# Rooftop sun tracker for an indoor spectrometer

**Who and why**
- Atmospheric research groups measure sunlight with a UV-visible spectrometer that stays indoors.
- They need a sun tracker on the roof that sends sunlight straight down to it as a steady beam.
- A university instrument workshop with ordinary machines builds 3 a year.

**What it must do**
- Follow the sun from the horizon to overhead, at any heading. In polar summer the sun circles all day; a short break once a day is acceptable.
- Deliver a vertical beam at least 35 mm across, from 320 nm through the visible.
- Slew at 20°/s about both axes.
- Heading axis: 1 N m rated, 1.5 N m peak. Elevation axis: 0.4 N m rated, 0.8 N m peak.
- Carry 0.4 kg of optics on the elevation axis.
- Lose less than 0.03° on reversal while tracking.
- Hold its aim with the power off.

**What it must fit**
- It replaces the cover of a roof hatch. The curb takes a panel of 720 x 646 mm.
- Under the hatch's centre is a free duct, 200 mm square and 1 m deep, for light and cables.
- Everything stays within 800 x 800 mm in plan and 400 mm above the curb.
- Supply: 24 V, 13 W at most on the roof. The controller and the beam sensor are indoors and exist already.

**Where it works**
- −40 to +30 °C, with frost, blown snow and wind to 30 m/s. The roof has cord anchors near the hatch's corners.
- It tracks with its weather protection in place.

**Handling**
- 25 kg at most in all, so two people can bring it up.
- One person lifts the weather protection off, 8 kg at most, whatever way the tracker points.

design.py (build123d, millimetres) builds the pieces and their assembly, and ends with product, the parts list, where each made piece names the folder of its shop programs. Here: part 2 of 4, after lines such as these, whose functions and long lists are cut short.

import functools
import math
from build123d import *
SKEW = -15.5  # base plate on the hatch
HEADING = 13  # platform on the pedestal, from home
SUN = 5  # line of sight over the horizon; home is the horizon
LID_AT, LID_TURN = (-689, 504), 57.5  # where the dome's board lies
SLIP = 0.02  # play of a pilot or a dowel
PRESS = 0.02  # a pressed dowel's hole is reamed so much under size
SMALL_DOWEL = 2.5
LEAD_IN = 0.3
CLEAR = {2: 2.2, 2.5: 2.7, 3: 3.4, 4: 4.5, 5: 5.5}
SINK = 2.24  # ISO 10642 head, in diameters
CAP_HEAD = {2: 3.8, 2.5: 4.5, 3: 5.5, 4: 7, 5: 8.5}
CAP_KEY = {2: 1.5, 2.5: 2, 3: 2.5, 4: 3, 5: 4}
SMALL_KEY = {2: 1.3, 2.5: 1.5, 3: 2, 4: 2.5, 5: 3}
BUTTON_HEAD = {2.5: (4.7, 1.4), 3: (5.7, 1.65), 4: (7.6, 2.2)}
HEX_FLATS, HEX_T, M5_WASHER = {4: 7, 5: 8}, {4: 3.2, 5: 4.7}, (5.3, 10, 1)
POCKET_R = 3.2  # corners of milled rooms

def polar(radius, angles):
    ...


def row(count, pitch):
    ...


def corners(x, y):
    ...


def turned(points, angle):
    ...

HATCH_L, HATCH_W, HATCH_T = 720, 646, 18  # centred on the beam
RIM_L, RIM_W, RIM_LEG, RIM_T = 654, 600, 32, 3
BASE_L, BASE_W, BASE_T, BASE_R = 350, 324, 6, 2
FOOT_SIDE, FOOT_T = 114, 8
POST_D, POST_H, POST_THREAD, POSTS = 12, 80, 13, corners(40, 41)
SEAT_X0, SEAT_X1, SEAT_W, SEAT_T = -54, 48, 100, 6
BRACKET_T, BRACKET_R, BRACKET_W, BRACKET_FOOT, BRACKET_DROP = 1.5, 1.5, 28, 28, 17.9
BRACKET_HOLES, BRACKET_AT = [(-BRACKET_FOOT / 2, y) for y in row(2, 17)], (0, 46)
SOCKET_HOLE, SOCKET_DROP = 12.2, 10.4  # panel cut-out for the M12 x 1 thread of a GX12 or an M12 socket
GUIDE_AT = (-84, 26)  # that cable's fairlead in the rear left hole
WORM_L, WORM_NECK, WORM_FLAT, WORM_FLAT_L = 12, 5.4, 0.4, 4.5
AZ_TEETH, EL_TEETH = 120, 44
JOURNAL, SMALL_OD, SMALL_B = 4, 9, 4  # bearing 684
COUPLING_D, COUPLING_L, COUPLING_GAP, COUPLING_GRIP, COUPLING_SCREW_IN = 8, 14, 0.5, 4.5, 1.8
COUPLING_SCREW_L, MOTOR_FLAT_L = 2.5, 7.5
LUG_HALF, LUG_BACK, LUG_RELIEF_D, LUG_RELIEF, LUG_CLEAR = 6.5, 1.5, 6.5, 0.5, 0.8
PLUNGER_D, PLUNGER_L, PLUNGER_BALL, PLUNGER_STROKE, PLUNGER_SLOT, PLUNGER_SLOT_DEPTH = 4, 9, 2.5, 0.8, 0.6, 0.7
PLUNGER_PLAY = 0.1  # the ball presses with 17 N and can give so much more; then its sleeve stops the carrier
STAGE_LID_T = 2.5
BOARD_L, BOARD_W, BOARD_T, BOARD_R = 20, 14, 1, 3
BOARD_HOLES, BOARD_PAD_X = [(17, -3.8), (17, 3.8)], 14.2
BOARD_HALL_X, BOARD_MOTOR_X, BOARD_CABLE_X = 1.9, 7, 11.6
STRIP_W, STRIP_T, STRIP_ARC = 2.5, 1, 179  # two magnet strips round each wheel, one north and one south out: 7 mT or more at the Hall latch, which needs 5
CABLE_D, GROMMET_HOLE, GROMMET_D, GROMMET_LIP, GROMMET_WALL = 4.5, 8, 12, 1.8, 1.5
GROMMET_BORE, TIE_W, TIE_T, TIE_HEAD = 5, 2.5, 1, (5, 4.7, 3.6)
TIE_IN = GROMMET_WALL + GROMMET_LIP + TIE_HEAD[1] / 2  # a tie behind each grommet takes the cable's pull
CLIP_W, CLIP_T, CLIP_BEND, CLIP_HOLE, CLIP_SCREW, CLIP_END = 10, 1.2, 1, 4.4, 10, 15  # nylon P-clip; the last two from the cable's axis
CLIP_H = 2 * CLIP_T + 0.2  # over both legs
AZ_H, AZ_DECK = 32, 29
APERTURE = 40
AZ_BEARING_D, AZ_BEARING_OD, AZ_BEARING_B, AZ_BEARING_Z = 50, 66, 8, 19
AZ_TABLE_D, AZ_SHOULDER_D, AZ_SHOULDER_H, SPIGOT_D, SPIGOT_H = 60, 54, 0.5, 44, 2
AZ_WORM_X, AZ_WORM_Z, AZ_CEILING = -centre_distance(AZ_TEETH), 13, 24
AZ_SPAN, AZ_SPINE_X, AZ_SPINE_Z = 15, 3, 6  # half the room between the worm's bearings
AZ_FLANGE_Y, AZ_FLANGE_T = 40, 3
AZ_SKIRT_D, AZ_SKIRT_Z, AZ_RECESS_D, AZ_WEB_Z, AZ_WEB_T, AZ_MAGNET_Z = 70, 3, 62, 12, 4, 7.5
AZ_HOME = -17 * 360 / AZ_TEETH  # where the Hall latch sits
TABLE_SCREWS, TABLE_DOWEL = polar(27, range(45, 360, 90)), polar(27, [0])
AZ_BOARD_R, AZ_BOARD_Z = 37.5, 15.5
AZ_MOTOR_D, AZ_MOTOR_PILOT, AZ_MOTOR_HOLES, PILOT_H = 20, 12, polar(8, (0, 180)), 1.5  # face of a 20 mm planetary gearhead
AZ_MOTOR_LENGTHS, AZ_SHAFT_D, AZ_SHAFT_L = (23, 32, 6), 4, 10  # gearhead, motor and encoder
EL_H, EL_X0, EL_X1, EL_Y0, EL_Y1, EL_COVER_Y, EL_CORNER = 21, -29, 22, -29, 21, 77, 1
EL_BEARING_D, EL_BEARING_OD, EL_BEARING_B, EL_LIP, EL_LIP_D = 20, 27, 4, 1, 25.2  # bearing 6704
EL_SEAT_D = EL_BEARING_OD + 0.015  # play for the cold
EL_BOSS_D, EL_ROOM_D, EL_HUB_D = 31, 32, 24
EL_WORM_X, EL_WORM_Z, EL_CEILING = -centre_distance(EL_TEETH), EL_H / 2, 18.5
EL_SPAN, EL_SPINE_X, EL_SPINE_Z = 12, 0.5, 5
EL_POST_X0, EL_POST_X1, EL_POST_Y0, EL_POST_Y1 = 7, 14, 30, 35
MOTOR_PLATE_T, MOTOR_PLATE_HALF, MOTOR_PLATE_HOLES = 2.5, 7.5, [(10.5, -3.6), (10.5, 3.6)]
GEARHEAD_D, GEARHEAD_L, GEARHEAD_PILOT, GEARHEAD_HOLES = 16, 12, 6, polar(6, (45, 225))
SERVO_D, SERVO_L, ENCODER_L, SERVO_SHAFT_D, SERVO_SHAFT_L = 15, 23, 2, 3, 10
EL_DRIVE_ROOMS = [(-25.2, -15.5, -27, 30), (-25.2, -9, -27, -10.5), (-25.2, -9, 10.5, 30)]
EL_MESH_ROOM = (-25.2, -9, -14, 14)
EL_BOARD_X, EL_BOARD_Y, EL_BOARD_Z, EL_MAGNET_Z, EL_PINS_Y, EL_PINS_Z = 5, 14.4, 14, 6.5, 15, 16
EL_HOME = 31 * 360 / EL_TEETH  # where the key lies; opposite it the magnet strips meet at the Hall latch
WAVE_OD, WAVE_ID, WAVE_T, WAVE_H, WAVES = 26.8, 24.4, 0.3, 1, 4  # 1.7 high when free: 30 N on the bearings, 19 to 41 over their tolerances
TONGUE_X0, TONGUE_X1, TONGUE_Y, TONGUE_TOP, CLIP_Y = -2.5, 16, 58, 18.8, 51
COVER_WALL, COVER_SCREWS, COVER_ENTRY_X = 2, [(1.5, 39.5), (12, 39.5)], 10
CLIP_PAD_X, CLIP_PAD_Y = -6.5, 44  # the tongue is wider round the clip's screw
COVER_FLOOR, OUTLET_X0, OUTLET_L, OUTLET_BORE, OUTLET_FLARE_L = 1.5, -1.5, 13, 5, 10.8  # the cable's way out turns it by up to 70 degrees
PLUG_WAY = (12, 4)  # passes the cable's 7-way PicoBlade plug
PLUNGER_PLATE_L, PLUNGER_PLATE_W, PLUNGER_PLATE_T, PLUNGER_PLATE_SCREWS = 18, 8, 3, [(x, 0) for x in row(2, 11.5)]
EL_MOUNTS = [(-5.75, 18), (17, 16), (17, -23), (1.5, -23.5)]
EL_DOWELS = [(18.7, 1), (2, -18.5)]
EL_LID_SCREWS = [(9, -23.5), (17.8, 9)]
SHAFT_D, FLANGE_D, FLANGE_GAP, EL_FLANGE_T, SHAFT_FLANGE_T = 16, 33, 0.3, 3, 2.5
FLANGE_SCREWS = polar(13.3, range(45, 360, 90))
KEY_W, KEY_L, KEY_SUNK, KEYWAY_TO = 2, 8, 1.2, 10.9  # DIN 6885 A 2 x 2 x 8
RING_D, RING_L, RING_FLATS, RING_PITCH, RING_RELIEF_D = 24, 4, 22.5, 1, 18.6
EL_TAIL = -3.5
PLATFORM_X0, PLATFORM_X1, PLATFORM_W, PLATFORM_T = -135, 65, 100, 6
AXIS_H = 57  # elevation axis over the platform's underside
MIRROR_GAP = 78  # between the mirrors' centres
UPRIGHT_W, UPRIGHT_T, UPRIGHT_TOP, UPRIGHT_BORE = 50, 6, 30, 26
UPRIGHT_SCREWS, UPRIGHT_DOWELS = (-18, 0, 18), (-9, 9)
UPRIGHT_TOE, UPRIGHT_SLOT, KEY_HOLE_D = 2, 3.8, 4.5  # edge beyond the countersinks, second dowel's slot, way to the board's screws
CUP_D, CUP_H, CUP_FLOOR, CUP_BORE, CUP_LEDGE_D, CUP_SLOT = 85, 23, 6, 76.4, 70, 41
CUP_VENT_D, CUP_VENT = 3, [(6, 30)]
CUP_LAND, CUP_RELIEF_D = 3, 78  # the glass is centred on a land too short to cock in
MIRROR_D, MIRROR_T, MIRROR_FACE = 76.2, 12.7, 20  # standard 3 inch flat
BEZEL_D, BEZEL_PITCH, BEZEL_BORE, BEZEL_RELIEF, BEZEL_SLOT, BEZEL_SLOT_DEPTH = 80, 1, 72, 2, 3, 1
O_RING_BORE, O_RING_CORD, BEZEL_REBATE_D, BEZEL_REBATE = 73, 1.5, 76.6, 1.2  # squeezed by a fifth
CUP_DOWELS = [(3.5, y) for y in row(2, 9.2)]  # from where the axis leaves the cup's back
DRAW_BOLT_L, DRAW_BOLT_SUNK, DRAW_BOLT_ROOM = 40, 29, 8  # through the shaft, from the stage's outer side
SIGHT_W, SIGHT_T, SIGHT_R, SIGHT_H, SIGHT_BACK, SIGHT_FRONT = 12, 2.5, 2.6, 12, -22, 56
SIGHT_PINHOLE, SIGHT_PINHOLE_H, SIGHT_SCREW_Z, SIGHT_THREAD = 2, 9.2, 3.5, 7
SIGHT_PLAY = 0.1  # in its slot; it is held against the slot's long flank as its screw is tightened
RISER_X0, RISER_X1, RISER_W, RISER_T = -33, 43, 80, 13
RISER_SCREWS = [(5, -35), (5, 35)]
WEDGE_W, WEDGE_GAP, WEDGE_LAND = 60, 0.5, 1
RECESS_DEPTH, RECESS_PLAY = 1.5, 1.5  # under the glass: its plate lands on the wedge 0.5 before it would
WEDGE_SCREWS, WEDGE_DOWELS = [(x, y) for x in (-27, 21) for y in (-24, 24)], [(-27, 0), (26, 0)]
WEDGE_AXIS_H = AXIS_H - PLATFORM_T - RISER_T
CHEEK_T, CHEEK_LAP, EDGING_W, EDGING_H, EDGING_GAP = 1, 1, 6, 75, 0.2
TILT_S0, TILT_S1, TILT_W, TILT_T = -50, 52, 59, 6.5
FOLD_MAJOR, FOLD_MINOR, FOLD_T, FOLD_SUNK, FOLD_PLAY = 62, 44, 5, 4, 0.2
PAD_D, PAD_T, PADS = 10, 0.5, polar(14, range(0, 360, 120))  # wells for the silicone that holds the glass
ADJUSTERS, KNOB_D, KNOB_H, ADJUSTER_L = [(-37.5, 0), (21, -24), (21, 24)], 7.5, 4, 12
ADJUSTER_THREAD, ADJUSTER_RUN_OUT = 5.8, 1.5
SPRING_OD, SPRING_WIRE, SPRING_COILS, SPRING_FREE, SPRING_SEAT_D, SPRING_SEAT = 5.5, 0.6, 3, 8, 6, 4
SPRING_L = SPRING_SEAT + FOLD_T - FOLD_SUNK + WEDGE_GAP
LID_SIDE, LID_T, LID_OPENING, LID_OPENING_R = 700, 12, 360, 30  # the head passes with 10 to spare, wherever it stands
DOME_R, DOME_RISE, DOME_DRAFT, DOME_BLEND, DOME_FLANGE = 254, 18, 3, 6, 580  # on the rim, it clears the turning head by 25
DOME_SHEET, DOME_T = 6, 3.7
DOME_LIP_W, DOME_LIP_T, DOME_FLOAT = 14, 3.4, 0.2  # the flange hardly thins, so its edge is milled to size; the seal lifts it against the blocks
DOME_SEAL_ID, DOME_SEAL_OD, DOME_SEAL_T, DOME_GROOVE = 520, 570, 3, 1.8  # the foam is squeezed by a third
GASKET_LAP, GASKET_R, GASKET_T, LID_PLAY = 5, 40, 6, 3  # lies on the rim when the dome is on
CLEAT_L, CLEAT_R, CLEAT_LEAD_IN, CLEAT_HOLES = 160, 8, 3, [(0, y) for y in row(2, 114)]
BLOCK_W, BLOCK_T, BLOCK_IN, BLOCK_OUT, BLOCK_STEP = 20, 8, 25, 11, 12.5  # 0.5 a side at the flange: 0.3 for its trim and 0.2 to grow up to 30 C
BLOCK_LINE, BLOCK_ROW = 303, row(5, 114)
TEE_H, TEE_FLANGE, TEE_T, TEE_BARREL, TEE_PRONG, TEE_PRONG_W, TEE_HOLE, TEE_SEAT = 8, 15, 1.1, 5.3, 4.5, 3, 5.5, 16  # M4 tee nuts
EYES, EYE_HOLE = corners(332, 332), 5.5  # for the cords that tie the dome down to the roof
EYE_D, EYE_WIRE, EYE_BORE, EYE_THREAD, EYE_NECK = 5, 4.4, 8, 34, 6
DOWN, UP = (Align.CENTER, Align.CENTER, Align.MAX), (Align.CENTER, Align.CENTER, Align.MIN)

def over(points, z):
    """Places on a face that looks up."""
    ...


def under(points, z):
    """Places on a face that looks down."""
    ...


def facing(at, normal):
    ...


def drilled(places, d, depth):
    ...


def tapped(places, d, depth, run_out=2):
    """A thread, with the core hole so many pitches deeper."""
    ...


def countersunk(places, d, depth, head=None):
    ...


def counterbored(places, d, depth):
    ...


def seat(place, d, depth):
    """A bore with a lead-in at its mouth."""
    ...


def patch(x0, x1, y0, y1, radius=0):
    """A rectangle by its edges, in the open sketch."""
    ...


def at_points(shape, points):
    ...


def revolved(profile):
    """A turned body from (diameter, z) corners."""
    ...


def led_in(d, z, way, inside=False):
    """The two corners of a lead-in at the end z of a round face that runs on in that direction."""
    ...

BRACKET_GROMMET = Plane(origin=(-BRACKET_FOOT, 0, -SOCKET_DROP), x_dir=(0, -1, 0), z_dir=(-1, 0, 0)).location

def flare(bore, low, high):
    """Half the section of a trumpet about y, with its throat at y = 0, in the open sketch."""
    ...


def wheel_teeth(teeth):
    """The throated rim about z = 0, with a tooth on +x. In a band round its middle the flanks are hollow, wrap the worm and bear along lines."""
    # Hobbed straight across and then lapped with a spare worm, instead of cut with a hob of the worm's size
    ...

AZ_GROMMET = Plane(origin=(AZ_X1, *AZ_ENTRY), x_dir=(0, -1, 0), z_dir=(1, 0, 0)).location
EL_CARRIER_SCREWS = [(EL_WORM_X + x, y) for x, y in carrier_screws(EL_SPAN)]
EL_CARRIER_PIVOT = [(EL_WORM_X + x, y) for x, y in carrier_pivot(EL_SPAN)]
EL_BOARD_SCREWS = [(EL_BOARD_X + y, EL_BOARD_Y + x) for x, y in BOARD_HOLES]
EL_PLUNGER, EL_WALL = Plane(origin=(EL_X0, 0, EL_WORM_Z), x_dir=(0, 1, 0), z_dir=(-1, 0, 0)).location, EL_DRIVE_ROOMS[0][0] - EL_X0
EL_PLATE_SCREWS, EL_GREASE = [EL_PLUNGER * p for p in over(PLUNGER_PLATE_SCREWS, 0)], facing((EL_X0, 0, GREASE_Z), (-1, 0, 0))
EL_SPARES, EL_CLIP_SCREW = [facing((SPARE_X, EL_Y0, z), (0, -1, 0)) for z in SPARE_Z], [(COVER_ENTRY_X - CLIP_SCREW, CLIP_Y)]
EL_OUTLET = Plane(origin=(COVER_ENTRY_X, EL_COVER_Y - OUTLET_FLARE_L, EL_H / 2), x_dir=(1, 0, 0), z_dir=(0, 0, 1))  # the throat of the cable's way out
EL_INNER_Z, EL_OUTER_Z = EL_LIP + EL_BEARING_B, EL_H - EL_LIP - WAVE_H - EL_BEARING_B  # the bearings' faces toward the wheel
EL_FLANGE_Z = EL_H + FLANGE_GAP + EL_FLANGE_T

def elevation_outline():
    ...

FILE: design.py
def make_elevation_housing():
    low = Plane.XY.offset(STAGE_LID_T)
    with BuildPart() as housing:
        extrude(low * elevation_outline(), amount=EL_H - STAGE_LID_T)
        with BuildSketch(Plane.XY.offset(EL_BOARD_Z)) as tongue:  # carries board, cable clip and motor cover
            patch(TONGUE_X0 - POCKET_R - 1, TONGUE_X1 + POCKET_R + 1, EL_Y1 - 1, EL_Y1)
            patch(TONGUE_X0, TONGUE_X1, EL_Y1, TONGUE_Y)
            Polygon((TONGUE_X0, CLIP_PAD_Y), (TONGUE_X0, TONGUE_Y), (CLIP_PAD_X, TONGUE_Y), (CLIP_PAD_X, CLIP_PAD_Y + TONGUE_X0 - CLIP_PAD_X), align=None)
            bends = [(TONGUE_X0, EL_Y1), (TONGUE_X1, EL_Y1), (TONGUE_X1, TONGUE_Y), (CLIP_PAD_X, TONGUE_Y), (TONGUE_X0, CLIP_PAD_Y)]
            fillet(at_points(tongue.sketch_local, bends), POCKET_R)
        extrude(amount=TONGUE_TOP - EL_BOARD_Z)
        with BuildSketch(low):  # room for the wheel and the board
            Circle(EL_ROOM_D / 2)
            patch(*EL_MESH_ROOM)
            patch(EL_BOARD_X - BOARD_W / 2 - 0.5, EL_BOARD_X + BOARD_W / 2 + 0.5, 0, EL_Y1)
        extrude(amount=EL_OUTER_Z - STAGE_LID_T, mode=Mode.SUBTRACT)
        with BuildSketch(low):  # room for the board's pins
            patch(EL_BOARD_X - BOARD_W / 2 - 0.5, EL_BOARD_X + BOARD_W / 2 + 0.5, EL_PINS_Y, EL_BOARD_Y + BOARD_PAD_X, POCKET_R)
            patch(EL_X0, EL_X1, EL_Y1, EL_BOARD_Y + BOARD_PAD_X)
        extrude(amount=EL_PINS_Z - STAGE_LID_T, mode=Mode.SUBTRACT)
        with BuildSketch(low):  # room for the carrier
            for edges in EL_DRIVE_ROOMS:
                patch(*edges, POCKET_R)
        extrude(amount=EL_CEILING - STAGE_LID_T, mode=Mode.SUBTRACT)
        seat(under([(0, 0)], EL_OUTER_Z)[0], EL_SEAT_D, EL_BEARING_B + WAVE_H)
        drilled(over([(0, 0)], EL_H), EL_LIP_D, EL_LIP)
        tapped(under(EL_MOUNTS, STAGE_LID_T), 3, 8.5)
        tapped(under(EL_LID_SCREWS, STAGE_LID_T), 2.5, 6.5)
        drilled(under(EL_DOWELS, STAGE_LID_T), SMALL_DOWEL - PRESS, 5)
        tapped(under(EL_BOARD_SCREWS, EL_BOARD_Z), 2, TONGUE_TOP - EL_BOARD_Z, 0)
        tapped(under(COVER_SCREWS, EL_BOARD_Z), 2, TONGUE_TOP - EL_BOARD_Z, 0)
        countersunk(over(EL_CLIP_SCREW, TONGUE_TOP), 4, TONGUE_TOP - EL_BOARD_Z)
        drilled(over(EL_CARRIER_SCREWS, EL_H), CLEAR[2.5], EL_H - EL_CEILING)
        drilled(over(EL_CARRIER_PIVOT, EL_H), SMALL_DOWEL - PRESS, EL_H - EL_CEILING)
        drilled([EL_PLUNGER], CLEAR[PLUNGER_D], EL_WALL)
        tapped(EL_PLATE_SCREWS, 2, EL_WALL, 0)
        tapped([EL_GREASE], 3, EL_WALL, 0)
        tapped(EL_SPARES, 2, 2.4)
    return housing.part


def make_plunger_plate():
    """Holds the plunger, which is longer than the elevation housing's wall is thick."""
    with BuildPart() as plate:
        Box(PLUNGER_PLATE_L, PLUNGER_PLATE_W, PLUNGER_PLATE_T, align=UP)
        tapped(over([(0, 0)], PLUNGER_PLATE_T), PLUNGER_D, PLUNGER_PLATE_T, 0)
        countersunk(over(PLUNGER_PLATE_SCREWS, PLUNGER_PLATE_T), 2, PLUNGER_PLATE_T)
    return plate.part


def make_elevation_lid():
    with BuildPart() as lid:
        extrude(elevation_outline(), amount=STAGE_LID_T)
        Cylinder(EL_BOSS_D / 2, EL_INNER_Z, align=UP)
        seat(Pos(0, 0, EL_INNER_Z), EL_SEAT_D, EL_BEARING_B)
        drilled(under([(0, 0)], 0), EL_LIP_D, EL_LIP)
        drilled(under(EL_MOUNTS, 0), CLEAR[3], STAGE_LID_T)
        drilled(under(EL_DOWELS, 0), SMALL_DOWEL + SLIP, STAGE_LID_T)
        countersunk(under(EL_LID_SCREWS, 0), 2.5, STAGE_LID_T)
    return lid.part


def make_motor_cover():
    """Comes off downward with the stage in place. The cable is passed through it plug first, and leaves over a flare toward the pedestal."""
    with BuildPart() as cover:
        with BuildSketch(Plane.XZ.offset(-EL_Y1)):
            patch(EL_X0, EL_X1, 0, EL_H, EL_CORNER)
        extrude(amount=EL_Y1 - EL_COVER_Y)
        with BuildSketch(Plane.XZ.offset(-EL_Y1)):
            patch(EL_X0 + COVER_WALL, EL_X1 - COVER_WALL, COVER_WALL, EL_H - COVER_WALL, EL_CORNER / 2)
        extrude(amount=EL_Y1 - EL_COVER_Y + COVER_FLOOR, mode=Mode.SUBTRACT)
        with BuildSketch(Plane.XY.offset(TONGUE_TOP)):  # pad that lies on the housing's tongue
            patch(TONGUE_X0, TONGUE_X1, EL_Y1 + POCKET_R, TONGUE_Y)
        extrude(amount=EL_H - COVER_WALL - TONGUE_TOP)
        countersunk(over(COVER_SCREWS, EL_H), 2, EL_H - TONGUE_TOP)
        with BuildSketch(Plane.XY.offset(COVER_WALL)):  # the cable's way out
            patch(OUTLET_X0, EL_X1 - COVER_WALL, EL_COVER_Y - OUTLET_L, EL_COVER_Y)
        extrude(amount=EL_H - 2 * COVER_WALL)
        with BuildSketch(EL_OUTLET):
            flare(OUTLET_BORE, -OUTLET_L + OUTLET_FLARE_L, OUTLET_FLARE_L)
        revolve(axis=Axis(EL_OUTLET.origin, (0, 1, 0)), revolution_arc=180, mode=Mode.SUBTRACT)
        with BuildSketch(Plane.XZ.offset(-EL_COVER_Y)):  # and its plug's
            patch(COVER_ENTRY_X - PLUG_WAY[0] / 2, COVER_ENTRY_X + PLUG_WAY[0] / 2, EL_H / 2, EL_H / 2 + PLUG_WAY[1])
        extrude(amount=OUTLET_L, mode=Mode.SUBTRACT)
    return cover.part


EL_TABLE_PROFILE = [*led_in(EL_BEARING_D, EL_TAIL, 1), (EL_BEARING_D, EL_OUTER_Z + EL_BEARING_B), (EL_HUB_D - 1, EL_OUTER_Z + EL_BEARING_B),
                    (EL_HUB_D - 1, EL_H + FLANGE_GAP), (FLANGE_D, EL_H + FLANGE_GAP), (FLANGE_D, EL_FLANGE_Z)]
RING_RELIEF = (0, 1.5)  # run-out of the lock ring's thread


def make_elevation_table():
    with BuildPart() as table:
        revolved([(SHAFT_D, EL_TAIL), *EL_TABLE_PROFILE, *led_in(SHAFT_D, EL_FLANGE_Z, -1, True)])
        with Locations((0, 0, RING_RELIEF[0])):
            Cylinder(EL_BEARING_D, RING_RELIEF[1] - RING_RELIEF[0], align=UP, mode=Mode.SUBTRACT)
        revolved([(d, z) for d, z in zip((SHAFT_D, RING_RELIEF_D, RING_RELIEF_D, SHAFT_D), sorted(RING_RELIEF * 2))])
        with BuildSketch(Plane.YZ.offset(EL_BEARING_D / 2 - KEY_SUNK)):  # keyway
            with Locations((0, EL_WORM_Z)):
                SlotOverall(KEY_L, KEY_W, rotation=90)
        extrude(amount=KEY_W, mode=Mode.SUBTRACT)
        tapped(over(FLANGE_SCREWS, EL_FLANGE_Z), 2.5, EL_FLANGE_T, 0)
    return table.part


def make_elevation_wheel():
    """Its hub spaces the two bearings and carries the magnet strips."""
    with BuildPart() as wheel:
        with Locations((0, 0, EL_WORM_Z)):
            add(wheel_teeth(EL_TEETH))
        with Locations((0, 0, EL_INNER_Z)):
            Cylinder(EL_HUB_D / 2, EL_OUTER_Z - EL_INNER_Z, align=UP)
        seat(Pos(0, 0, EL_OUTER_Z), EL_BEARING_D + SLIP, EL_OUTER_Z)
        with BuildSketch():
            patch(0, KEYWAY_TO, -KEY_W / 2, KEY_W / 2)
        extrude(amount=EL_OUTER_Z, mode=Mode.SUBTRACT)
    return wheel.part


def make_lock_ring():
    """Clamps both inner rings and the wheel on the elevation table."""
    with BuildPart() as ring:
        Cylinder(RING_D / 2, RING_L, align=UP)
        Box(2 * RING_D, RING_FLATS, RING_L, align=UP, mode=Mode.INTERSECT)
        drilled(over([(0, 0)], RING_L), EL_BEARING_D, RING_L)
    return ring.part


# ================================================================ platform and elevation mirror
STAGE_X = PLATFORM_X0 - UPRIGHT_T
MIRROR_Z = STAGE_X + MIRROR_GAP  # the mirror's centre along the elevation stage's z
CUP_PLANE = Plane(origin=Vector(0, 0, MIRROR_Z) - Vector(1, 0, -1).normalized() * MIRROR_FACE, x_dir=(1, 0, 1), z_dir=(1, 0, -1))
SHAFT_END = CUP_PLANE.shift_origin((0, 0, MIRROR_Z + MIRROR_FACE * math.sqrt(2)))
SHAFT_SCREWS = turned(FLANGE_SCREWS, EL_HOME)
PLATFORM_SCREWS, PLATFORM_DOWEL = turned(TABLE_SCREWS, AZ_HOME), turned(TABLE_DOWEL, AZ_HOME)
UPRIGHT_FOOT_Y = AXIS_H - PLATFORM_T / 2


def platform_end(ys):
    return [facing((PLATFORM_X0, y, PLATFORM_T / 2), (-1, 0, 0)) for y in ys]


def make_platform():
    with BuildPart() as plate:
        with BuildSketch():
            patch(PLATFORM_X0, PLATFORM_X1, -PLATFORM_W / 2, PLATFORM_W / 2)
        extrude(amount=PLATFORM_T)
        seat(Pos(0, 0, PLATFORM_T), SPIGOT_D, PLATFORM_T)
        seat(under([(0, 0)], 0)[0], SPIGOT_D, PLATFORM_T)
        countersunk(over(PLATFORM_SCREWS, PLATFORM_T), 3, PLATFORM_T)
        drilled(over(PLATFORM_DOWEL, PLATFORM_T), 3 + SLIP, PLATFORM_T)
        tapped(over(RISER_SCREWS, PLATFORM_T), 3, PLATFORM_T, 0)
        tapped(platform_end(UPRIGHT_SCREWS), 3, 7)
        drilled(platform_end(UPRIGHT_DOWELS), 3 - PRESS, 6)
    return plate.part


def make_upright():
    """Drawn in the elevation stage's axes: the stage lies on z = 0."""
    with BuildPart() as plate:
        with BuildSketch():
            patch(-UPRIGHT_W / 2, UPRIGHT_W / 2, -UPRIGHT_TOP, AXIS_H + UPRIGHT_TOE)
            Circle(UPRIGHT_BORE / 2, mode=Mode.SUBTRACT)
            with Locations((UPRIGHT_DOWELS[1], UPRIGHT_FOOT_Y)):
                SlotOverall(UPRIGHT_SLOT, 3 + SLIP, mode=Mode.SUBTRACT)
        extrude(amount=-UPRIGHT_T)
        countersunk(under(EL_MOUNTS, -UPRIGHT_T), 3, UPRIGHT_T)
        countersunk(over([(x, UPRIGHT_FOOT_Y) for x in UPRIGHT_SCREWS], 0), 3, UPRIGHT_T)
        drilled(over([(UPRIGHT_DOWELS[0], UPRIGHT_FOOT_Y)], 0), 3 + SLIP, UPRIGHT_T)
        drilled(over(EL_BOARD_SCREWS, 0), KEY_HOLE_D, UPRIGHT_T)
        drilled(over(EL_DOWELS, 0), SMALL_DOWEL + SLIP, UPRIGHT_T)
    return plate.part


SHAFT_TIP, SHAFT_TOP = SHAFT_END.origin.Z - SHAFT_D / 2 + 0.5, EL_FLANGE_Z + SHAFT_FLANGE_T


def make_mirror_shaft():
    """Passes through the hollow table; a bolt through its length draws the cup onto its slanted end."""
    with BuildPart() as shaft:
        with Locations((0, 0, EL_FLANGE_Z)):
            Cylinder(FLANGE_D / 2, SHAFT_FLANGE_T, align=UP)
            Cylinder((SHAFT_D - SLIP) / 2, EL_FLANGE_Z - SHAFT_TIP, align=DOWN)
        chamfer(shaft.edges().group_by(Axis.Z)[-1], LEAD_IN)
        split(bisect_by=SHAFT_END, keep=Keep.BOTTOM)
        drilled(over(SHAFT_SCREWS, SHAFT_TOP), CLEAR[2.5], SHAFT_FLANGE_T)
        drilled(over([(0, 0)], SHAFT_TOP), DRAW_BOLT_ROOM, DRAW_BOLT_SUNK)
        drilled(over([(0, 0)], SHAFT_TOP), CLEAR[4], SHAFT_TOP - SHAFT_TIP)
        drilled([SHAFT_END.location * p for p in over(CUP_DOWELS, 0)], SMALL_DOWEL + SLIP, 4.5)
    return shaft.part


CUP_DOWEL_HOLES = [(MIRROR_FACE + x, y) for x, y in CUP_DOWELS]
CUP_BOLT, CUP_BOLT_MOUTH, CUP_BOLT_DEPTH = facing((MIRROR_FACE + 2, 0, -2), (1, 0, -1)), 4, 13.5  # on the elevation axis, just off the cup's back
CUP_LEDGE, BEZEL_THREAD_Z = MIRROR_FACE - MIRROR_T, MIRROR_FACE - 0.5
SIGHT_PLANE = Plane(origin=(0, CUP_SLOT, SIGHT_SCREW_Z), x_dir=(1, 0, 1), z_dir=(0, 1, 0))


def make_mirror_cup():
    """Comes off its shaft with its dowels and the glass in it; the glass is pushed out through the bolt's hole."""
    with BuildPart() as cup:
        Cylinder(CUP_D / 2, CUP_H, align=UP)
        chamfer(cup.edges().filter_by(GeomType.CIRCLE), LEAD_IN)
        mouth = over([(0, 0)], CUP_H)
        drilled(mouth, CUP_LEDGE_D, CUP_H - CUP_FLOOR)
        drilled(mouth, CUP_BORE, CUP_H - CUP_LEDGE)
        drilled(mouth, BEZEL_D, CUP_H - BEZEL_THREAD_Z + BEZEL_RELIEF)  # the bezel's thread and its relief
        drilled(mouth, CUP_RELIEF_D, CUP_H - CUP_LEDGE - CUP_LAND)
        with Locations(SIGHT_PLANE):  # the slot that aims the sight
            Box(CUP_D, SIGHT_W, SIGHT_T, align=UP, mode=Mode.SUBTRACT)
        tapped([SIGHT_PLANE.location], 3, SIGHT_THREAD)
        drilled([CUP_BOLT], CLEAR[4], CUP_BOLT_MOUTH)
        tapped([CUP_BOLT], 4, CUP_BOLT_DEPTH, 0)
        drilled(over(CUP_DOWEL_HOLES, CUP_FLOOR), SMALL_DOWEL - PRESS, CUP_FLOOR)
        drilled(over(CUP_VENT, CUP_FLOOR), CUP_VENT_D, CUP_FLOOR)
    return cup.part


BEZEL_T = CUP_H - MIRROR_FACE


def make_mirror_bezel():
    """Screwed in flush with the cup, it presses the glass onto its ledge through an O-ring."""
    with BuildPart() as ring:
        revolved([(BEZEL_BORE, BEZEL_REBATE), (BEZEL_REBATE_D, BEZEL_REBATE), (BEZEL_REBATE_D, 0), *led_in(BEZEL_D, 0, 1),
                  *led_in(BEZEL_D, BEZEL_T, -1)[::-1], (BEZEL_BORE, BEZEL_T)])
        with Locations((0, 0, BEZEL_T)):
            Box(2 * BEZEL_D, BEZEL_SLOT, BEZEL_SLOT_DEPTH, align=DOWN, mode=Mode.SUBTRACT)
    return ring.part


SIGHT_PINHOLES = [facing((x, 0, SIGHT_PINHOLE_H), (side, 0, 0)) for x, side in ((SIGHT_BACK, -1), (SIGHT_FRONT, 1))]


def make_sight():
    """The sun's spot from the front pinhole falls on the rear one when the mirror is aimed."""
    with BuildPart() as sight:
        with BuildSketch(Plane.XZ) as side:
            patch(SIGHT_BACK, SIGHT_FRONT, 0, SIGHT_T)
            patch(SIGHT_BACK, SIGHT_BACK + SIGHT_T, 0, SIGHT_H)
            patch(SIGHT_FRONT - SIGHT_T, SIGHT_FRONT, 0, SIGHT_H)
            fillet(at_points(side.sketch_local, [(SIGHT_BACK, 0), (SIGHT_FRONT, 0)]), SIGHT_R + SIGHT_T)
            fillet(at_points(side.sketch_local, [(SIGHT_BACK + SIGHT_T, SIGHT_T), (SIGHT_FRONT - SIGHT_T, SIGHT_T)]), SIGHT_R)
        extrude(amount=(SIGHT_W - SIGHT_PLAY) / 2, both=True)
        drilled(over([(0, 0)], SIGHT_T), CLEAR[3], SIGHT_T)
        drilled(SIGHT_PINHOLES, SIGHT_PINHOLE, SIGHT_T)
    return sight.part


# ================================================================ fixed mirror
FOLD_PLANE = Plane(origin=(0, 0, WEDGE_AXIS_H), x_dir=(1, 0, -1), z_dir=(1, 0, 1))  # the glass's face; x runs down the slope
WEDGE_SUM = WEDGE_AXIS_H - WEDGE_GAP * math.sqrt(2)  # x + z on the wedge's slope
WEDGE_X1, WEDGE_H = WEDGE_SUM - WEDGE_LAND, WEDGE_SUM - RISER_X0 - WEDGE_LAND
TILT_Z = FOLD_T - FOLD_SUNK


def make_wedge_riser():
    with BuildPart() as riser:
        with BuildSketch():
            patch(RISER_X0, RISER_X1, -RISER_W / 2, RISER_W / 2)
        extrude(amount=RISER_T)
        Cylinder((SPIGOT_D - SLIP) / 2, SPIGOT_H, align=DOWN)  # pilot in the platform
        chamfer(riser.edges().group_by(Axis.Z)[0], LEAD_IN)
        drilled(over([(0, 0)], RISER_T), APERTURE, RISER_T + SPIGOT_H)
        counterbored(over(RISER_SCREWS, RISER_T), 3, RISER_T)
        counterbored(under(WEDGE_SCREWS, 0), 3, RISER_T)
        drilled(over(WEDGE_DOWELS, RISER_T), 3 - PRESS, RISER_T)
    return riser.part


def make_wedge():
    with BuildPart() as wedge:
        with BuildSketch(Plane.XZ):
            Polygon((RISER_X0, 0), (WEDGE_X1, 0), (WEDGE_X1, WEDGE_LAND), (RISER_X0 + WEDGE_LAND, WEDGE_H), (RISER_X0, WEDGE_H), align=None)
        extrude(amount=WEDGE_W / 2, both=True)
        drilled(under([(0, 0)], 0) + [facing((RISER_X0, 0, WEDGE_AXIS_H), (-1, 0, 0))], APERTURE, WEDGE_H)
        with BuildSketch(FOLD_PLANE.offset(-WEDGE_GAP)):  # recess under the glass
            SlotOverall(FOLD_MAJOR + 2 * RECESS_PLAY, FOLD_MINOR + 2 * RECESS_PLAY)
        extrude(amount=-RECESS_DEPTH, mode=Mode.SUBTRACT)
        tapped([FOLD_PLANE.location * p for p in over(ADJUSTERS, -WEDGE_GAP)], 3, ADJUSTER_THREAD, ADJUSTER_RUN_OUT)
        tapped(under(WEDGE_SCREWS, 0), 3, 7.2)
        drilled(under(WEDGE_DOWELS, 0), 3 + SLIP, 5)
    return wedge.part


def make_wedge_cheek():
    """Bright sun shield on each side of the wedge; it closes the gap under the mirror plate and leaves the plate's edge in view."""
    toe, heel = FOLD_PLANE.from_local_coords((TILT_S1, 0, TILT_Z + CHEEK_LAP)), RISER_X0 + EDGING_W + EDGING_GAP
    with BuildPart() as cheek:
        with BuildSketch():
            Polygon((heel, 0), (toe.X, 0), (toe.X, toe.Z), (heel, toe.Z + toe.X - heel), align=None)
        extrude(amount=CHEEK_T)
    return cheek.part


def make_wedge_edging():
    """Runs up each side of the wedge's upright face, and closes the gap under the mirror plate's top."""
    with BuildPart() as edging:
        with BuildSketch():
            patch(RISER_X0, RISER_X0 + EDGING_W, 0, EDGING_H)
        extrude(amount=CHEEK_T)
    return edging.part


def make_mirror_plate():
    """Carries the fixed mirror; three springs hold it against the heads of three adjusters."""
    with BuildPart() as plate:
        with BuildSketch():
            patch(TILT_S0, TILT_S1, -TILT_W / 2, TILT_W / 2)
        extrude(amount=TILT_T)
        with BuildSketch():  # pocket for the glass
            SlotOverall(FOLD_MAJOR + 2 * FOLD_PLAY, FOLD_MINOR + 2 * FOLD_PLAY)
        extrude(amount=FOLD_SUNK, mode=Mode.SUBTRACT)
        drilled(under(PADS, FOLD_SUNK), PAD_D, PAD_T)
        drilled(under(ADJUSTERS, 0), CLEAR[3], TILT_T)
        drilled(under(ADJUSTERS, 0), SPRING_SEAT_D, SPRING_SEAT)
    return plate.part


def make_tilt_spring():
    with BuildPart() as spring:
        Cylinder(SPRING_OD / 2, SPRING_L, align=UP)
        Hole(SPRING_OD / 2 - SPRING_WIRE)
    return spring.part


# ================================================================ dome
BLOCKS = [Rot(0, 0, a) * Pos(BLOCK_LINE, y) for a in range(0, 360, 90) for y in BLOCK_ROW]
BLOCK_HOLES = [(p.position.X, p.position.Y) for p in BLOCKS]
# Two cleats drop inside the rim's sides and two outside its ends, so the square board is centred on the beam whichever way round it lies.
CLEAT_IN, CLEAT_OUT = RIM_W / 2 + LID_PLAY, RIM_L / 2 - RIM_T - LID_PLAY
CLEATS = [Rot(0, 0, a) * Pos((CLEAT_IN + CLEAT_OUT) / 2, 0) for a in range(0, 360, 90)]
CLEAT_SCREWS = [p for a in range(0, 360, 90) for p in turned([((CLEAT_IN + CLEAT_OUT) / 2, y) for _, y in CLEAT_HOLES], a)]
CLEAT_SCREW_D, CLEAT_SCREW_HEAD, CLEAT_PILOT, CLEAT_PILOT_DEPTH = 3, 6, 2, 9


def dome_body(radius, z, blend):
    """The solid under a dome's surface and its flange, whose top is at z."""
    (x, rise), = polar(radius, [DOME_DRAFT])
    foot = (x + (DOME_RISE + rise - z) * math.tan(math.radians(DOME_DRAFT)), z)
    with BuildPart() as body:
        with BuildSketch(Plane.XZ) as half:
            with BuildLine():
                Polyline((x, DOME_RISE + rise), foot, (DOME_FLANGE, z), (DOME_FLANGE, -20), (0, -20), (0, DOME_RISE + radius))
                CenterArc((0, DOME_RISE), radius, DOME_DRAFT, 90 - DOME_DRAFT)
            make_face()
            fillet(at_points(half.sketch_local, [foot]), blend)
        revolve(axis=Axis.Z)
    return body.part


def make_dome():
    with BuildPart() as dome:
        add(dome_body(DOME_R, DOME_T, DOME_BLEND))
        add(dome_body(DOME_R - DOME_T, 0, DOME_BLEND + DOME_T), mode=Mode.SUBTRACT)
        Box(DOME_FLANGE, DOME_FLANGE, 2 * DOME_R, align=UP, mode=Mode.INTERSECT)
        with BuildSketch(Plane.XY.offset(DOME_LIP_T)):  # the milled lip
            Rectangle(DOME_FLANGE, DOME_FLANGE)
            Rectangle(DOME_FLANGE - 2 * DOME_LIP_W, DOME_FLANGE - 2 * DOME_LIP_W, mode=Mode.SUBTRACT)
        extrude(amount=DOME_SHEET, mode=Mode.SUBTRACT)
    return dome.part


def make_dome_board():
    with BuildPart() as board:
        with BuildSketch():
            Rectangle(LID_SIDE, LID_SIDE)
            RectangleRounded(LID_OPENING, LID_OPENING, LID_OPENING_R, mode=Mode.SUBTRACT)
        extrude(amount=-LID_T)
        with BuildSketch():  # groove for the dome's seal
            Circle(DOME_SEAL_OD / 2 + 1)
            Circle(DOME_SEAL_ID / 2 - 1, mode=Mode.SUBTRACT)
        extrude(amount=-DOME_GROOVE, mode=Mode.SUBTRACT)
        drilled(over(BLOCK_HOLES, 0), TEE_HOLE, LID_T)
        drilled(under(BLOCK_HOLES, -LID_T), TEE_SEAT, TEE_T)
        drilled(under(CLEAT_SCREWS, -LID_T), CLEAT_PILOT, CLEAT_PILOT_DEPTH)
        drilled(over(EYES, 0), EYE_HOLE, LID_T)
    return board.part


def make_dome_cleat():
    with BuildPart() as cleat:
        with BuildSketch():
            RectangleRounded(CLEAT_OUT - CLEAT_IN, CLEAT_L, CLEAT_R)
        extrude(amount=LID_T)
        chamfer(cleat.edges().group_by(Axis.Z)[-1], CLEAT_LEAD_IN)
        countersunk(over(CLEAT_HOLES, LID_T), CLEAT_SCREW_D, LID_T, CLEAT_SCREW_HEAD)
    return cleat.part

def make_dome_seal():
    with BuildPart() as seal:
        with BuildSketch():
            Circle(DOME_SEAL_OD / 2)
            Circle(DOME_SEAL_ID / 2, mode=Mode.SUBTRACT)
        extrude(amount=DOME_SEAL_T)
    return seal.part


def make_rim_gasket():
    outside, inside = RIM_L + 2 * GASKET_LAP, RIM_W - 2 * (RIM_T + GASKET_LAP)
    with BuildPart() as gasket:
        with BuildSketch():
            RectangleRounded(outside, outside, GASKET_R)
            RectangleRounded(inside, inside, GASKET_LAP, mode=Mode.SUBTRACT)
            with Locations(*CLEATS):
                RectangleRounded(CLEAT_OUT - CLEAT_IN + 1, CLEAT_L + 1, CLEAT_R, mode=Mode.SUBTRACT)
        extrude(amount=GASKET_T)
    return gasket.part


def make_dome_block():
    with BuildPart() as block:
        with BuildSketch(Plane.XZ):
            patch(-BLOCK_IN, BLOCK_OUT, DOME_FLOAT + DOME_LIP_T, BLOCK_T)
            patch(-BLOCK_STEP, BLOCK_OUT, 0, BLOCK_T)
        extrude(amount=BLOCK_W / 2, both=True)
        countersunk(over([(0, 0)], BLOCK_T), 4, BLOCK_T)
    return block.part


# ================================================================ bought parts
def hex_socket(z, flats, depth):
    with BuildSketch(Plane.XY.offset(z)) as key:
        RegularPolygon(flats / 2, 6, major_radius=False)
    extrude(key.sketch, amount=-depth, mode=Mode.SUBTRACT)


def cross_recess(z, size):
    with Locations((0, 0, z)):
        for angle in (0, 90):
            Box(size, size / 4, size / 2.5, rotation=(0, 0, angle), align=DOWN, mode=Mode.SUBTRACT)


def shank(d, length):
    return [(0, -length), (0.76 * d, -length), (d, 0.12 * d - length)]


@functools.cache
def make_cap_screw(d, length):
    with BuildPart() as screw:
        revolved([*shank(d, length), (d, 0), (CAP_HEAD[d], 0), (CAP_HEAD[d], 0.9 * d), (CAP_HEAD[d] - 0.2 * d, d), (0, d)])
        hex_socket(d, CAP_KEY[d], 0.55 * d)
    return screw.part


@functools.cache
def make_sunk_screw(d, length):
    with BuildPart() as screw:
        revolved([*shank(d, length), (d, (1 - SINK) * d / 2), (SINK * d, 0), (0, 0)])
        hex_socket(0, SMALL_KEY[d], 0.44 * d)
    return screw.part


def round_head(d, height, rim):
    with BuildSketch(Plane.XZ) as half:
        with BuildLine():
            Polyline((0.2 * d, height), (0, height), (0, 0), (d / 2, 0), (d / 2, rim))
            RadiusArc((d / 2, rim), (0.2 * d, height), -d / 2)
        make_face()
    revolve(half.sketch, axis=Axis.Z)


@functools.cache
def make_button_screw(d, length):
    head, height = BUTTON_HEAD[d]
    with BuildPart() as screw:
        revolved([*shank(d, length), (d, 0), (0, 0)])
        round_head(head, height, 0.15 * height)
        hex_socket(height, SMALL_KEY[d], 0.6 * height)
    return screw.part


@functools.cache
def make_set_screw(d, length):
    with BuildPart() as screw:
        revolved([*shank(d, length), (d, 0), (0, 0)])
        hex_socket(0, {2: 0.9, 3: 1.5}[d], 0.55 * d)
    return screw.part


@functools.cache
def make_wood_screw(d, length):
    with BuildPart() as screw:
        revolved([(0, -length), (0.3, -length), (d, 1.2 * d - length), (d, -d / 2), (2 * d, 0), (0, 0)])
        cross_recess(0, d)
    return screw.part


@functools.cache
def make_tapping_screw(d, length):
    with BuildPart() as screw:
        revolved([(0, -length), (0.2 * d, -length), (d, 0.8 * d - length), (d, 0), (0, 0)])
        round_head(1.9 * d, 0.83 * d, 0.45 * d)
        cross_recess(0.83 * d, 0.9 * d)
    return screw.part


def make_adjuster():
    with BuildPart() as screw:
        revolved([*shank(3, ADJUSTER_L), (3, 0), (KNOB_D, 0), *led_in(KNOB_D, KNOB_H, -1)[::-1], (0, KNOB_H)])
        hex_socket(KNOB_H, CAP_KEY[3], 2)
    return screw.part


@functools.cache
def make_dowel(d, length):
    with BuildPart() as pin:
        Cylinder(d / 2, length, align=UP)
        chamfer(pin.edges().filter_by(GeomType.CIRCLE), d / 10)
    return pin.part


def make_key():
    with BuildPart() as key:
        with BuildSketch():
            SlotOverall(KEY_L, KEY_W)
        extrude(amount=KEY_W)
    return key.part


@functools.cache
def make_nut(d):
    with BuildPart() as nut:
        with BuildSketch():
            RegularPolygon(HEX_FLATS[d] / 2, 6, major_radius=False)
            Circle(d / 2, mode=Mode.SUBTRACT)
        extrude(amount=HEX_T[d])
    return nut.part


@functools.cache
def make_ring(bore, outside, width):
    """A washer, or a bearing's inner ring."""
    with BuildPart() as ring:
        Cylinder(outside / 2, width, align=UP)
        Hole(bore / 2)
        with Locations(*over([(0, 0)], width), *under([(0, 0)], 0)):
            Cone(bore / 2, bore / 2 + 0.15, 0.15, align=DOWN, mode=Mode.SUBTRACT)
    return ring.part


@functools.cache
def make_outer_ring(inside, shield, outside, width):
    """A shielded bearing's outer ring, with its balls and shields."""
    with BuildPart() as ring:
        revolved([(shield, 0), (outside, 0), (outside, width), (shield, width), (shield, width - 0.3), (inside, width - 0.3), (inside, 0.3), (shield, 0.3)])
    return ring.part


def make_worm_bearing_outer():
    """With its balls, which run in the inner ring's race."""
    with BuildPart() as ring:
        add(make_outer_ring(5.7, 7.6, SMALL_OD, SMALL_B))
        revolved([(5.7, 1.4), (5.1, 1.7), (5.1, SMALL_B - 1.7), (5.7, SMALL_B - 1.4)])
    return ring.part


def make_worm_bearing_inner():
    with BuildPart() as ring:
        add(make_ring(JOURNAL, 5.6, SMALL_B))
        with BuildSketch(Plane.XZ):
            Polygon((2.8, 1.38), (2.5, 1.68), (2.5, SMALL_B - 1.68), (2.8, SMALL_B - 1.38), align=None)
        revolve(axis=Axis.Z, mode=Mode.SUBTRACT)
    return ring.part


BALL_CIRCLE, BALL_D, BALLS = 58, 4, 26


def race(bore, outside):
    with BuildPart() as ring:
        with BuildSketch(Plane.XZ) as section:
            patch(bore / 2, outside / 2, 0, AZ_BEARING_B)
            chamfer(section.vertices(), LEAD_IN)
            with Locations((BALL_CIRCLE / 2, AZ_BEARING_B / 2)):
                Circle(BALL_D * 0.51, mode=Mode.SUBTRACT)
        revolve(axis=Axis.Z)
    return ring.part


def make_azimuth_bearing_outer():
    return race(BALL_CIRCLE + 0.6 * BALL_D, AZ_BEARING_OD)


def make_azimuth_bearing_inner():
    return race(AZ_BEARING_D, BALL_CIRCLE - 0.6 * BALL_D)


def make_azimuth_bearing_balls():
    with BuildPart() as balls:
        with BuildSketch(Plane.XZ):  # cage
            with Locations((BALL_CIRCLE / 2, AZ_BEARING_B / 2 + BALL_D * 0.2)):
                Rectangle(BALL_D * 0.35, BALL_D * 0.8)
        revolve(axis=Axis.Z)
        with Locations((0, 0, AZ_BEARING_B / 2)):
            with PolarLocations(BALL_CIRCLE / 2, BALLS):
                Sphere(BALL_D / 2)
    return balls.part


def make_coupling(motor_bore):
    with BuildPart() as coupling:
        Cylinder(COUPLING_D / 2, COUPLING_L, align=UP)
        drilled(under([(0, 0)], 0), JOURNAL, COUPLING_L / 2)
        drilled(over([(0, 0)], COUPLING_L), motor_bore, COUPLING_L / 2)
        for k, z in enumerate(row(4, 1.4)):  # slits that let it flex
            with Locations((0, (-1) ** k * COUPLING_D / 3, COUPLING_L / 2 + z)):
                Box(COUPLING_D, COUPLING_D, 0.3, mode=Mode.SUBTRACT)
        drilled([facing((COUPLING_D / 2, 0, z), (1, 0, 0)) for z in (COUPLING_SCREW_IN, COUPLING_L - COUPLING_SCREW_IN)], 2, COUPLING_D / 2)
    return coupling.part


def make_plunger():
    """The sleeve of a ball plunger; its nose is at z = 0."""
    r = PLUNGER_BALL / 2
    with BuildPart() as sleeve:
        Cylinder(PLUNGER_D / 2, PLUNGER_L, align=DOWN)
        chamfer(sleeve.edges().filter_by(GeomType.CIRCLE), LEAD_IN)
        Cylinder(r - 0.02, PLUNGER_STROKE, align=DOWN, mode=Mode.SUBTRACT)  # rolled in, it keeps the ball
        drilled(over([(0, 0)], -0.15), PLUNGER_BALL + 0.1, 0.6 * PLUNGER_L)  # room for the spring
        with Locations((0, 0, -PLUNGER_L)):
            Box(2 * PLUNGER_D, PLUNGER_SLOT, PLUNGER_SLOT_DEPTH, align=UP, mode=Mode.SUBTRACT)
    return sleeve.part


def make_plunger_ball():
    with BuildPart() as ball:
        with Locations((0, 0, PLUNGER_STROKE - PLUNGER_BALL / 2)):
            Sphere(PLUNGER_BALL / 2)
    return ball.part


def make_wave_washer():
    """Drawn at its working height."""
    def wave(d):
        angles = range(0, 360, 10)
        return Edge.make_spline([(x, y, (WAVE_H - WAVE_T) / 2 * (1 + math.cos(math.radians(WAVES * a)))) for a, (x, y) in zip(angles, polar(d / 2, angles))], periodic=True)

    with BuildPart() as washer:
        extrude(Face.make_surface_from_curves(wave(WAVE_ID), wave(WAVE_OD)), amount=WAVE_T, dir=(0, 0, 1))
    return washer.part


@functools.cache
def make_magnet_strip(d):
    """Bent half round a hub, from +x."""
    with BuildPart() as strip:
        with BuildSketch(Plane.XZ.rotated((0, 0, (180 - STRIP_ARC) / 2))):
            patch(d / 2, d / 2 + STRIP_T, -STRIP_W / 2, STRIP_W / 2)
        revolve(axis=Axis.Z, revolution_arc=STRIP_ARC)
    return strip.part


def make_tee_nut():
    r = TEE_FLANGE / 2
    with BuildPart() as nut:
        with BuildSketch():
            Circle(r)
            with PolarLocations(0, 4):
                Polygon((r - TEE_PRONG_W, 0), (r + 1.5, 0), (r, TEE_PRONG), align=None, mode=Mode.SUBTRACT)
        extrude(amount=TEE_T)
        with Locations((0, 0, TEE_T)):
            Cylinder(TEE_BARREL / 2, TEE_H, align=DOWN)
        drilled(over([(0, 0)], TEE_T), 4, TEE_H)
    return nut.part


def make_cable_clip():
    """Closed on the cable, which runs along y; its lower leg lies on z = 0."""
    loop, bend = (CABLE_D + CLIP_T) / 2, CLIP_BEND + CLIP_T / 2
    middle, upper = loop + CLIP_T / 2, 1.5 * CLIP_T + 0.2
    fall = math.degrees(math.asin((middle - upper - bend) / (loop + bend)))
    (bend_x, _), = polar(loop + bend, [fall])
    with BuildPart() as clip:
        with BuildLine(Plane.XZ) as path:
            Line((CLIP_END, CLIP_T / 2), (0, CLIP_T / 2))
            CenterArc((0, middle), loop, -90, -270 - fall)
            CenterArc((bend_x, upper + bend), bend, 180 - fall, 90 + fall)
            Line((bend_x, upper), (CLIP_END, upper))
        with BuildSketch(Plane(origin=(CLIP_END, 0, CLIP_T / 2), x_dir=(0, 1, 0), z_dir=(-1, 0, 0))):
            Rectangle(CLIP_W, CLIP_T)
        sweep(path=path.line)
        drilled(over([(CLIP_SCREW, 0)], CLIP_H), CLIP_HOLE, CLIP_H)
        fillet(clip.edges().filter_by(Axis.Z).group_by(Axis.X)[-1], 0.4 * CLIP_W)
    return clip.part


def make_azimuth_motor():
    with BuildPart() as motor:
        for k in range(len(AZ_MOTOR_LENGTHS)):
            Cylinder(AZ_MOTOR_D / 2 - 0.2 * k, sum(AZ_MOTOR_LENGTHS[:k + 1]), align=DOWN)
        Cylinder(AZ_MOTOR_PILOT / 2, PILOT_H, align=UP)
        drilled(over([(0, 0)], PILOT_H), AZ_SHAFT_D + 0.1, 10)
        drilled(over(AZ_MOTOR_HOLES, 0), 2, 4)
    return motor.part


def motor_shaft(d, length, inside):
    with Locations((0, 0, length)):
        Cylinder(d / 2, length + inside, align=DOWN)
    with Locations((d / 2 - WORM_FLAT, 0, length)):
        Box(d, d, MOTOR_FLAT_L, align=(Align.MIN, Align.CENTER, Align.MAX), mode=Mode.SUBTRACT)


def make_azimuth_rotor():
    with BuildPart() as shaft:
        motor_shaft(AZ_SHAFT_D, AZ_SHAFT_L, 8.4)
    return shaft.part


def make_gearmotor():
    with BuildPart() as motor:
        Cylinder(GEARHEAD_D / 2, GEARHEAD_L, align=DOWN)
        Cylinder(SERVO_D / 2, GEARHEAD_L + SERVO_L, align=DOWN)
        Cylinder(SERVO_D / 2 - 0.2, GEARHEAD_L + SERVO_L + ENCODER_L, align=DOWN)
        Cylinder(GEARHEAD_PILOT / 2, PILOT_H, align=UP)
        drilled(over([(0, 0)], PILOT_H), SERVO_SHAFT_D + 0.1, 8)
        drilled(over(GEARHEAD_HOLES, 0), 2, 3.5)
    return motor.part


def make_gearmotor_shaft():
    with BuildPart() as shaft:
        motor_shaft(SERVO_SHAFT_D, SERVO_SHAFT_L, 6.4)
    return shaft.part


def make_grommet():
    with BuildPart() as grommet:
        with Locations((0, 0, GROMMET_LIP / 2), (0, 0, -GROMMET_WALL - GROMMET_LIP / 2)):
            Cylinder(GROMMET_D / 2, GROMMET_LIP)
        fillet(grommet.edges().filter_by(GeomType.CIRCLE), 0.4 * GROMMET_LIP)
        Cylinder(GROMMET_HOLE / 2, GROMMET_WALL, align=DOWN)
        Hole(GROMMET_BORE / 2)
    return grommet.part


def make_cable_tie():
    """Drawn tight round the cable, whose axis is y, with its tail cut off."""
    r, (length, width, height) = CABLE_D / 2, TIE_HEAD
    with BuildPart() as tie:
        with Locations((-r - TIE_T / 2, 0, -r - height / 2)):
            Box(length, width, height)
            fillet(tie.edges().filter_by(Axis.Z), length / 5)
            fillet(tie.faces().sort_by(Axis.Z)[0].edges(), TIE_T / 3)
            Box(TIE_T * 2, TIE_W + 0.6, height, mode=Mode.SUBTRACT)  # the slot for the tail
            Box(TIE_T, TIE_W, height)  # the tail, cut flush
        with BuildSketch(Plane.XZ):  # the strap leaves the head sideways and comes back down into it
            Circle(r + TIE_T)
            patch(-r - TIE_T, 0, -r - TIE_T, 0)
            Circle(r, mode=Mode.SUBTRACT)
            with Locations((-r / 2, -r / 2)):
                Rectangle(r, r, mode=Mode.SUBTRACT)
        extrude(amount=TIE_W / 2, both=True)
    return tie.part


def make_o_ring():
    with BuildPart() as ring:
        Torus((O_RING_BORE + O_RING_CORD) / 2, O_RING_CORD / 2)
    return ring.part


# Both sockets have an M12 x 1 thread and one pin in the middle; neither takes the other's plug.
GX12 = dict(bore=9.6, ring=6, circle=5.4)  # GX12, 7 pins
M12 = dict(bore=8.3, ring=7, circle=5.5)  # M12, A-coded, 8 pins, IEC 61076-2-101; its pins are drawn evenly spaced
SOCKET_D, SOCKET_FRONT, SOCKET_BACK, SOCKET_FLANGE_D, SOCKET_FLANGE_T = 12, 9.5, 6.5, 15, 2  # lengths from the panel's back
SOCKET_PIN_D, SOCKET_PIN_L, SOCKET_CUP, SOCKET_NUT, SOCKET_NUT_T, SOCKET_PANEL = 0.8, 17.5, 3.5, 14, 2, 2


def socket_pins(kind):
    return [(0, 0), *polar(kind["circle"] / 2, [90 + 360 * (k + 0.5) / kind["ring"] for k in range(kind["ring"])])]


def make_socket_shell(kind):
    with BuildPart() as shell:
        with Locations((0, 0, SOCKET_FRONT)):
            Cylinder(SOCKET_D / 2, SOCKET_FRONT + SOCKET_BACK, align=DOWN)
        Cylinder(SOCKET_FLANGE_D / 2, SOCKET_FLANGE_T, align=DOWN)
        chamfer(shell.faces().sort_by(Axis.Z)[-1].edges(), 0.4)
        drilled(over([(0, 0)], SOCKET_FRONT), kind["bore"], SOCKET_FRONT + SOCKET_BACK)
        with Locations((0, kind["bore"] / 2, 0)):  # the slot for the plug's key
            Box(2.2, 1.2, SOCKET_FRONT, align=UP, mode=Mode.SUBTRACT)
    return shell.part


def make_socket_insert(kind):
    with BuildPart() as insert:
        with BuildSketch(Plane.XY.offset(-SOCKET_BACK)):
            Circle(kind["bore"] / 2 - 0.03)
            with Locations(*socket_pins(kind)):
                Circle(SOCKET_PIN_D / 2 + 0.03, mode=Mode.SUBTRACT)
        extrude(amount=SOCKET_BACK + 1)
    return insert.part


def make_socket_pins(kind):
    with BuildPart() as pins:
        with Locations(*over(socket_pins(kind), -SOCKET_BACK - SOCKET_CUP)):
            Cylinder(SOCKET_PIN_D / 2, SOCKET_PIN_L, align=UP)
        chamfer(pins.faces().group_by(Axis.Z)[-1].edges(), 0.2 * SOCKET_PIN_D)
        drilled(under(socket_pins(kind), -SOCKET_BACK - SOCKET_CUP), 0.64 * SOCKET_PIN_D, SOCKET_CUP - 0.5)  # hollow ends for the solder
    return pins.part


def make_socket_nut():
    with BuildPart() as nut:
        with BuildSketch(Plane.XY.offset(SOCKET_PANEL)):
            RegularPolygon(SOCKET_NUT / 2, 6, major_radius=False)
            Circle(SOCKET_D / 2 + 0.04, mode=Mode.SUBTRACT)
        extrude(amount=SOCKET_NUT_T)
    return nut.part


def make_elevation_mirror():
    with BuildPart() as glass:
        Cylinder(MIRROR_D / 2, MIRROR_T, align=DOWN)
        chamfer(glass.edges().filter_by(GeomType.CIRCLE), LEAD_IN)
    return glass.part


def make_fixed_mirror():
    with BuildPart() as glass:
        with BuildSketch():
            Ellipse(FOLD_MAJOR / 2, FOLD_MINOR / 2)
        extrude(amount=FOLD_T)
    return glass.part


EYE_BEND = (EYE_BORE + EYE_WIRE) / 2
EYE_H = EYE_NECK + EYE_WIRE + 2 * EYE_BEND  # from the thread's end to the eye's crown


def make_eye_bolt():
    with BuildPart() as eye:
        revolved([*shank(EYE_D, EYE_THREAD), (EYE_D, 0), (EYE_WIRE - 0.4, 0), (EYE_WIRE - 0.4, EYE_NECK + EYE_WIRE / 2), (0, EYE_NECK + EYE_WIRE / 2)])
        with Locations(Location((0, 0, EYE_NECK + EYE_WIRE / 2 + EYE_BEND), (90, 0, 0))):
            Torus(EYE_BEND, EYE_WIRE / 2)
    return eye.part


# ================================================================ places
HATCH = Location()
RIM_ENDS = [HATCH * Rot(0, 0, a) * Pos(0, -RIM_W / 2, HATCH_T) for a in (0, 180)]
RIM_SIDES = [HATCH * Rot(0, 0, a) * Pos(0, -RIM_L / 2, HATCH_T) for a in (90, 270)]
RIM_CORNERS = [HATCH * Pos(x, y, HATCH_T + RIM_T) * Rot(0, 0, 90 * k) for k, (x, y) in enumerate(corners(RIM_L / 2 - RIM_T, RIM_W / 2 - RIM_T))]
BASE = Pos(0, 0, HATCH_T) * Rot(0, 0, SKEW)
BRACKETS = [BASE * Rot(0, 0, a) * Pos(*BRACKET_AT) for a in (180, 0)]
SOCKETS = [p * Pos(-BRACKET_T, 0, -SOCKET_DROP) * Rot(0, 90, 0) * Rot(0, 0, 90) for p in BRACKETS]
GUIDE = BASE * Pos(*GUIDE_AT)
SEAT = BASE * Pos(0, 0, BASE_T + FOOT_T + POST_H)
AZ = SEAT * Pos(0, 0, SEAT_T)
AZ_TABLE = AZ * Rot(0, 0, HEADING + AZ_HOME)
TURRET = AZ * Rot(0, 0, HEADING) * Pos(0, 0, AZ_H)
EL = TURRET * Plane(origin=(STAGE_X, 0, AXIS_H), x_dir=(0, 1, 0), z_dir=(-1, 0, 0)).location
TILT = EL * Rot(0, 0, -SUN)
EL_TABLE = TILT * Rot(0, 0, EL_HOME)
CUP = TILT * CUP_PLANE.location
SIGHT = CUP * SIGHT_PLANE.location
RISER = TURRET * Pos(0, 0, PLATFORM_T)
WEDGE = RISER * Pos(0, 0, RISER_T)
FOLD = WEDGE * FOLD_PLANE.location
WEDGE_SIDES = [WEDGE * Pos(0, y, 0) * Rot(90, 0, 0) for y in (-WEDGE_W / 2, WEDGE_W / 2 + CHEEK_T)]
AZ_CARRIER, EL_CARRIER = AZ * Pos(AZ_WORM_X, 0, AZ_WORM_Z), EL * Pos(EL_WORM_X, 0, EL_WORM_Z)
AZ_LINE, EL_LINE = AZ_CARRIER * Rot(-90, 0, 0), EL_CARRIER * Rot(-90, 0, 0)  # z along the worm, toward the motor
AZ_WORM, EL_WORM = AZ_LINE * Rot(0, 0, HEADING * AZ_TEETH), EL_LINE * Rot(0, 0, -SUN * EL_TEETH)
FLIP = Rot(0, 0, 180) * Rot(0, 180, 0)  # z reversed, x kept
AZ_MOTOR, EL_MOTOR = Pos(0, 0, AZ_FLANGE_Y) * FLIP, Pos(0, 0, EL_POST_Y1 + MOTOR_PLATE_T) * FLIP
AZ_BOARD = AZ * Rot(0, 0, AZ_HOME) * Pos(AZ_BOARD_R, 0, AZ_BOARD_Z) * FLIP
EL_BOARD = EL * Pos(EL_BOARD_X, EL_BOARD_Y, EL_BOARD_Z) * Rot(0, 0, 90) * FLIP
DRIVES = [(AZ_LINE, AZ_WORM, AZ_SPAN), (EL_LINE, EL_WORM, EL_SPAN)]
GROMMETS = [AZ * AZ_GROMMET, *[p * BRACKET_GROMMET for p in BRACKETS]]
TIES = [p * Pos(0, 0, -TIE_IN) * Rot(-90, 0, 0) for p in GROMMETS]
EL_FRONT = EL * EL_PLUNGER
CLIP = EL * Pos(COVER_ENTRY_X, CLIP_Y, EL_BOARD_Z) * Rot(0, 180, 0)
PLUNGERS = [p * facing((-LUG_HALF - PLUNGER_PLAY, 0, 0), (1, 0, 0)) for p in (AZ_CARRIER, EL_CARRIER)]
AZ_STRIPS, EL_STRIPS = [[table * Rot(0, 0, a) * Pos(0, 0, z) for a in (0, 180)] for table, z in ((AZ_TABLE, AZ_MAGNET_Z), (EL_TABLE, EL_MAGNET_Z))]
NUT_STACK = HEX_T[EYE_D] + M5_WASHER[2]
LID = Pos(*LID_AT, EYE_H + NUT_STACK + LID_T) * Rot(0, 0, LID_TURN)

# ways of the cables: a place and a heading at each turn
LEAD_D, PLUG_H = 1.5, 5.7
CABLE_PLUG, MOTOR_PLUG = [((BOARD_CABLE_X, 0, BOARD_T + PLUG_H), (0, 0, 1))], [((BOARD_MOTOR_X, 0, BOARD_T + PLUG_H), (0, 0, -1))]
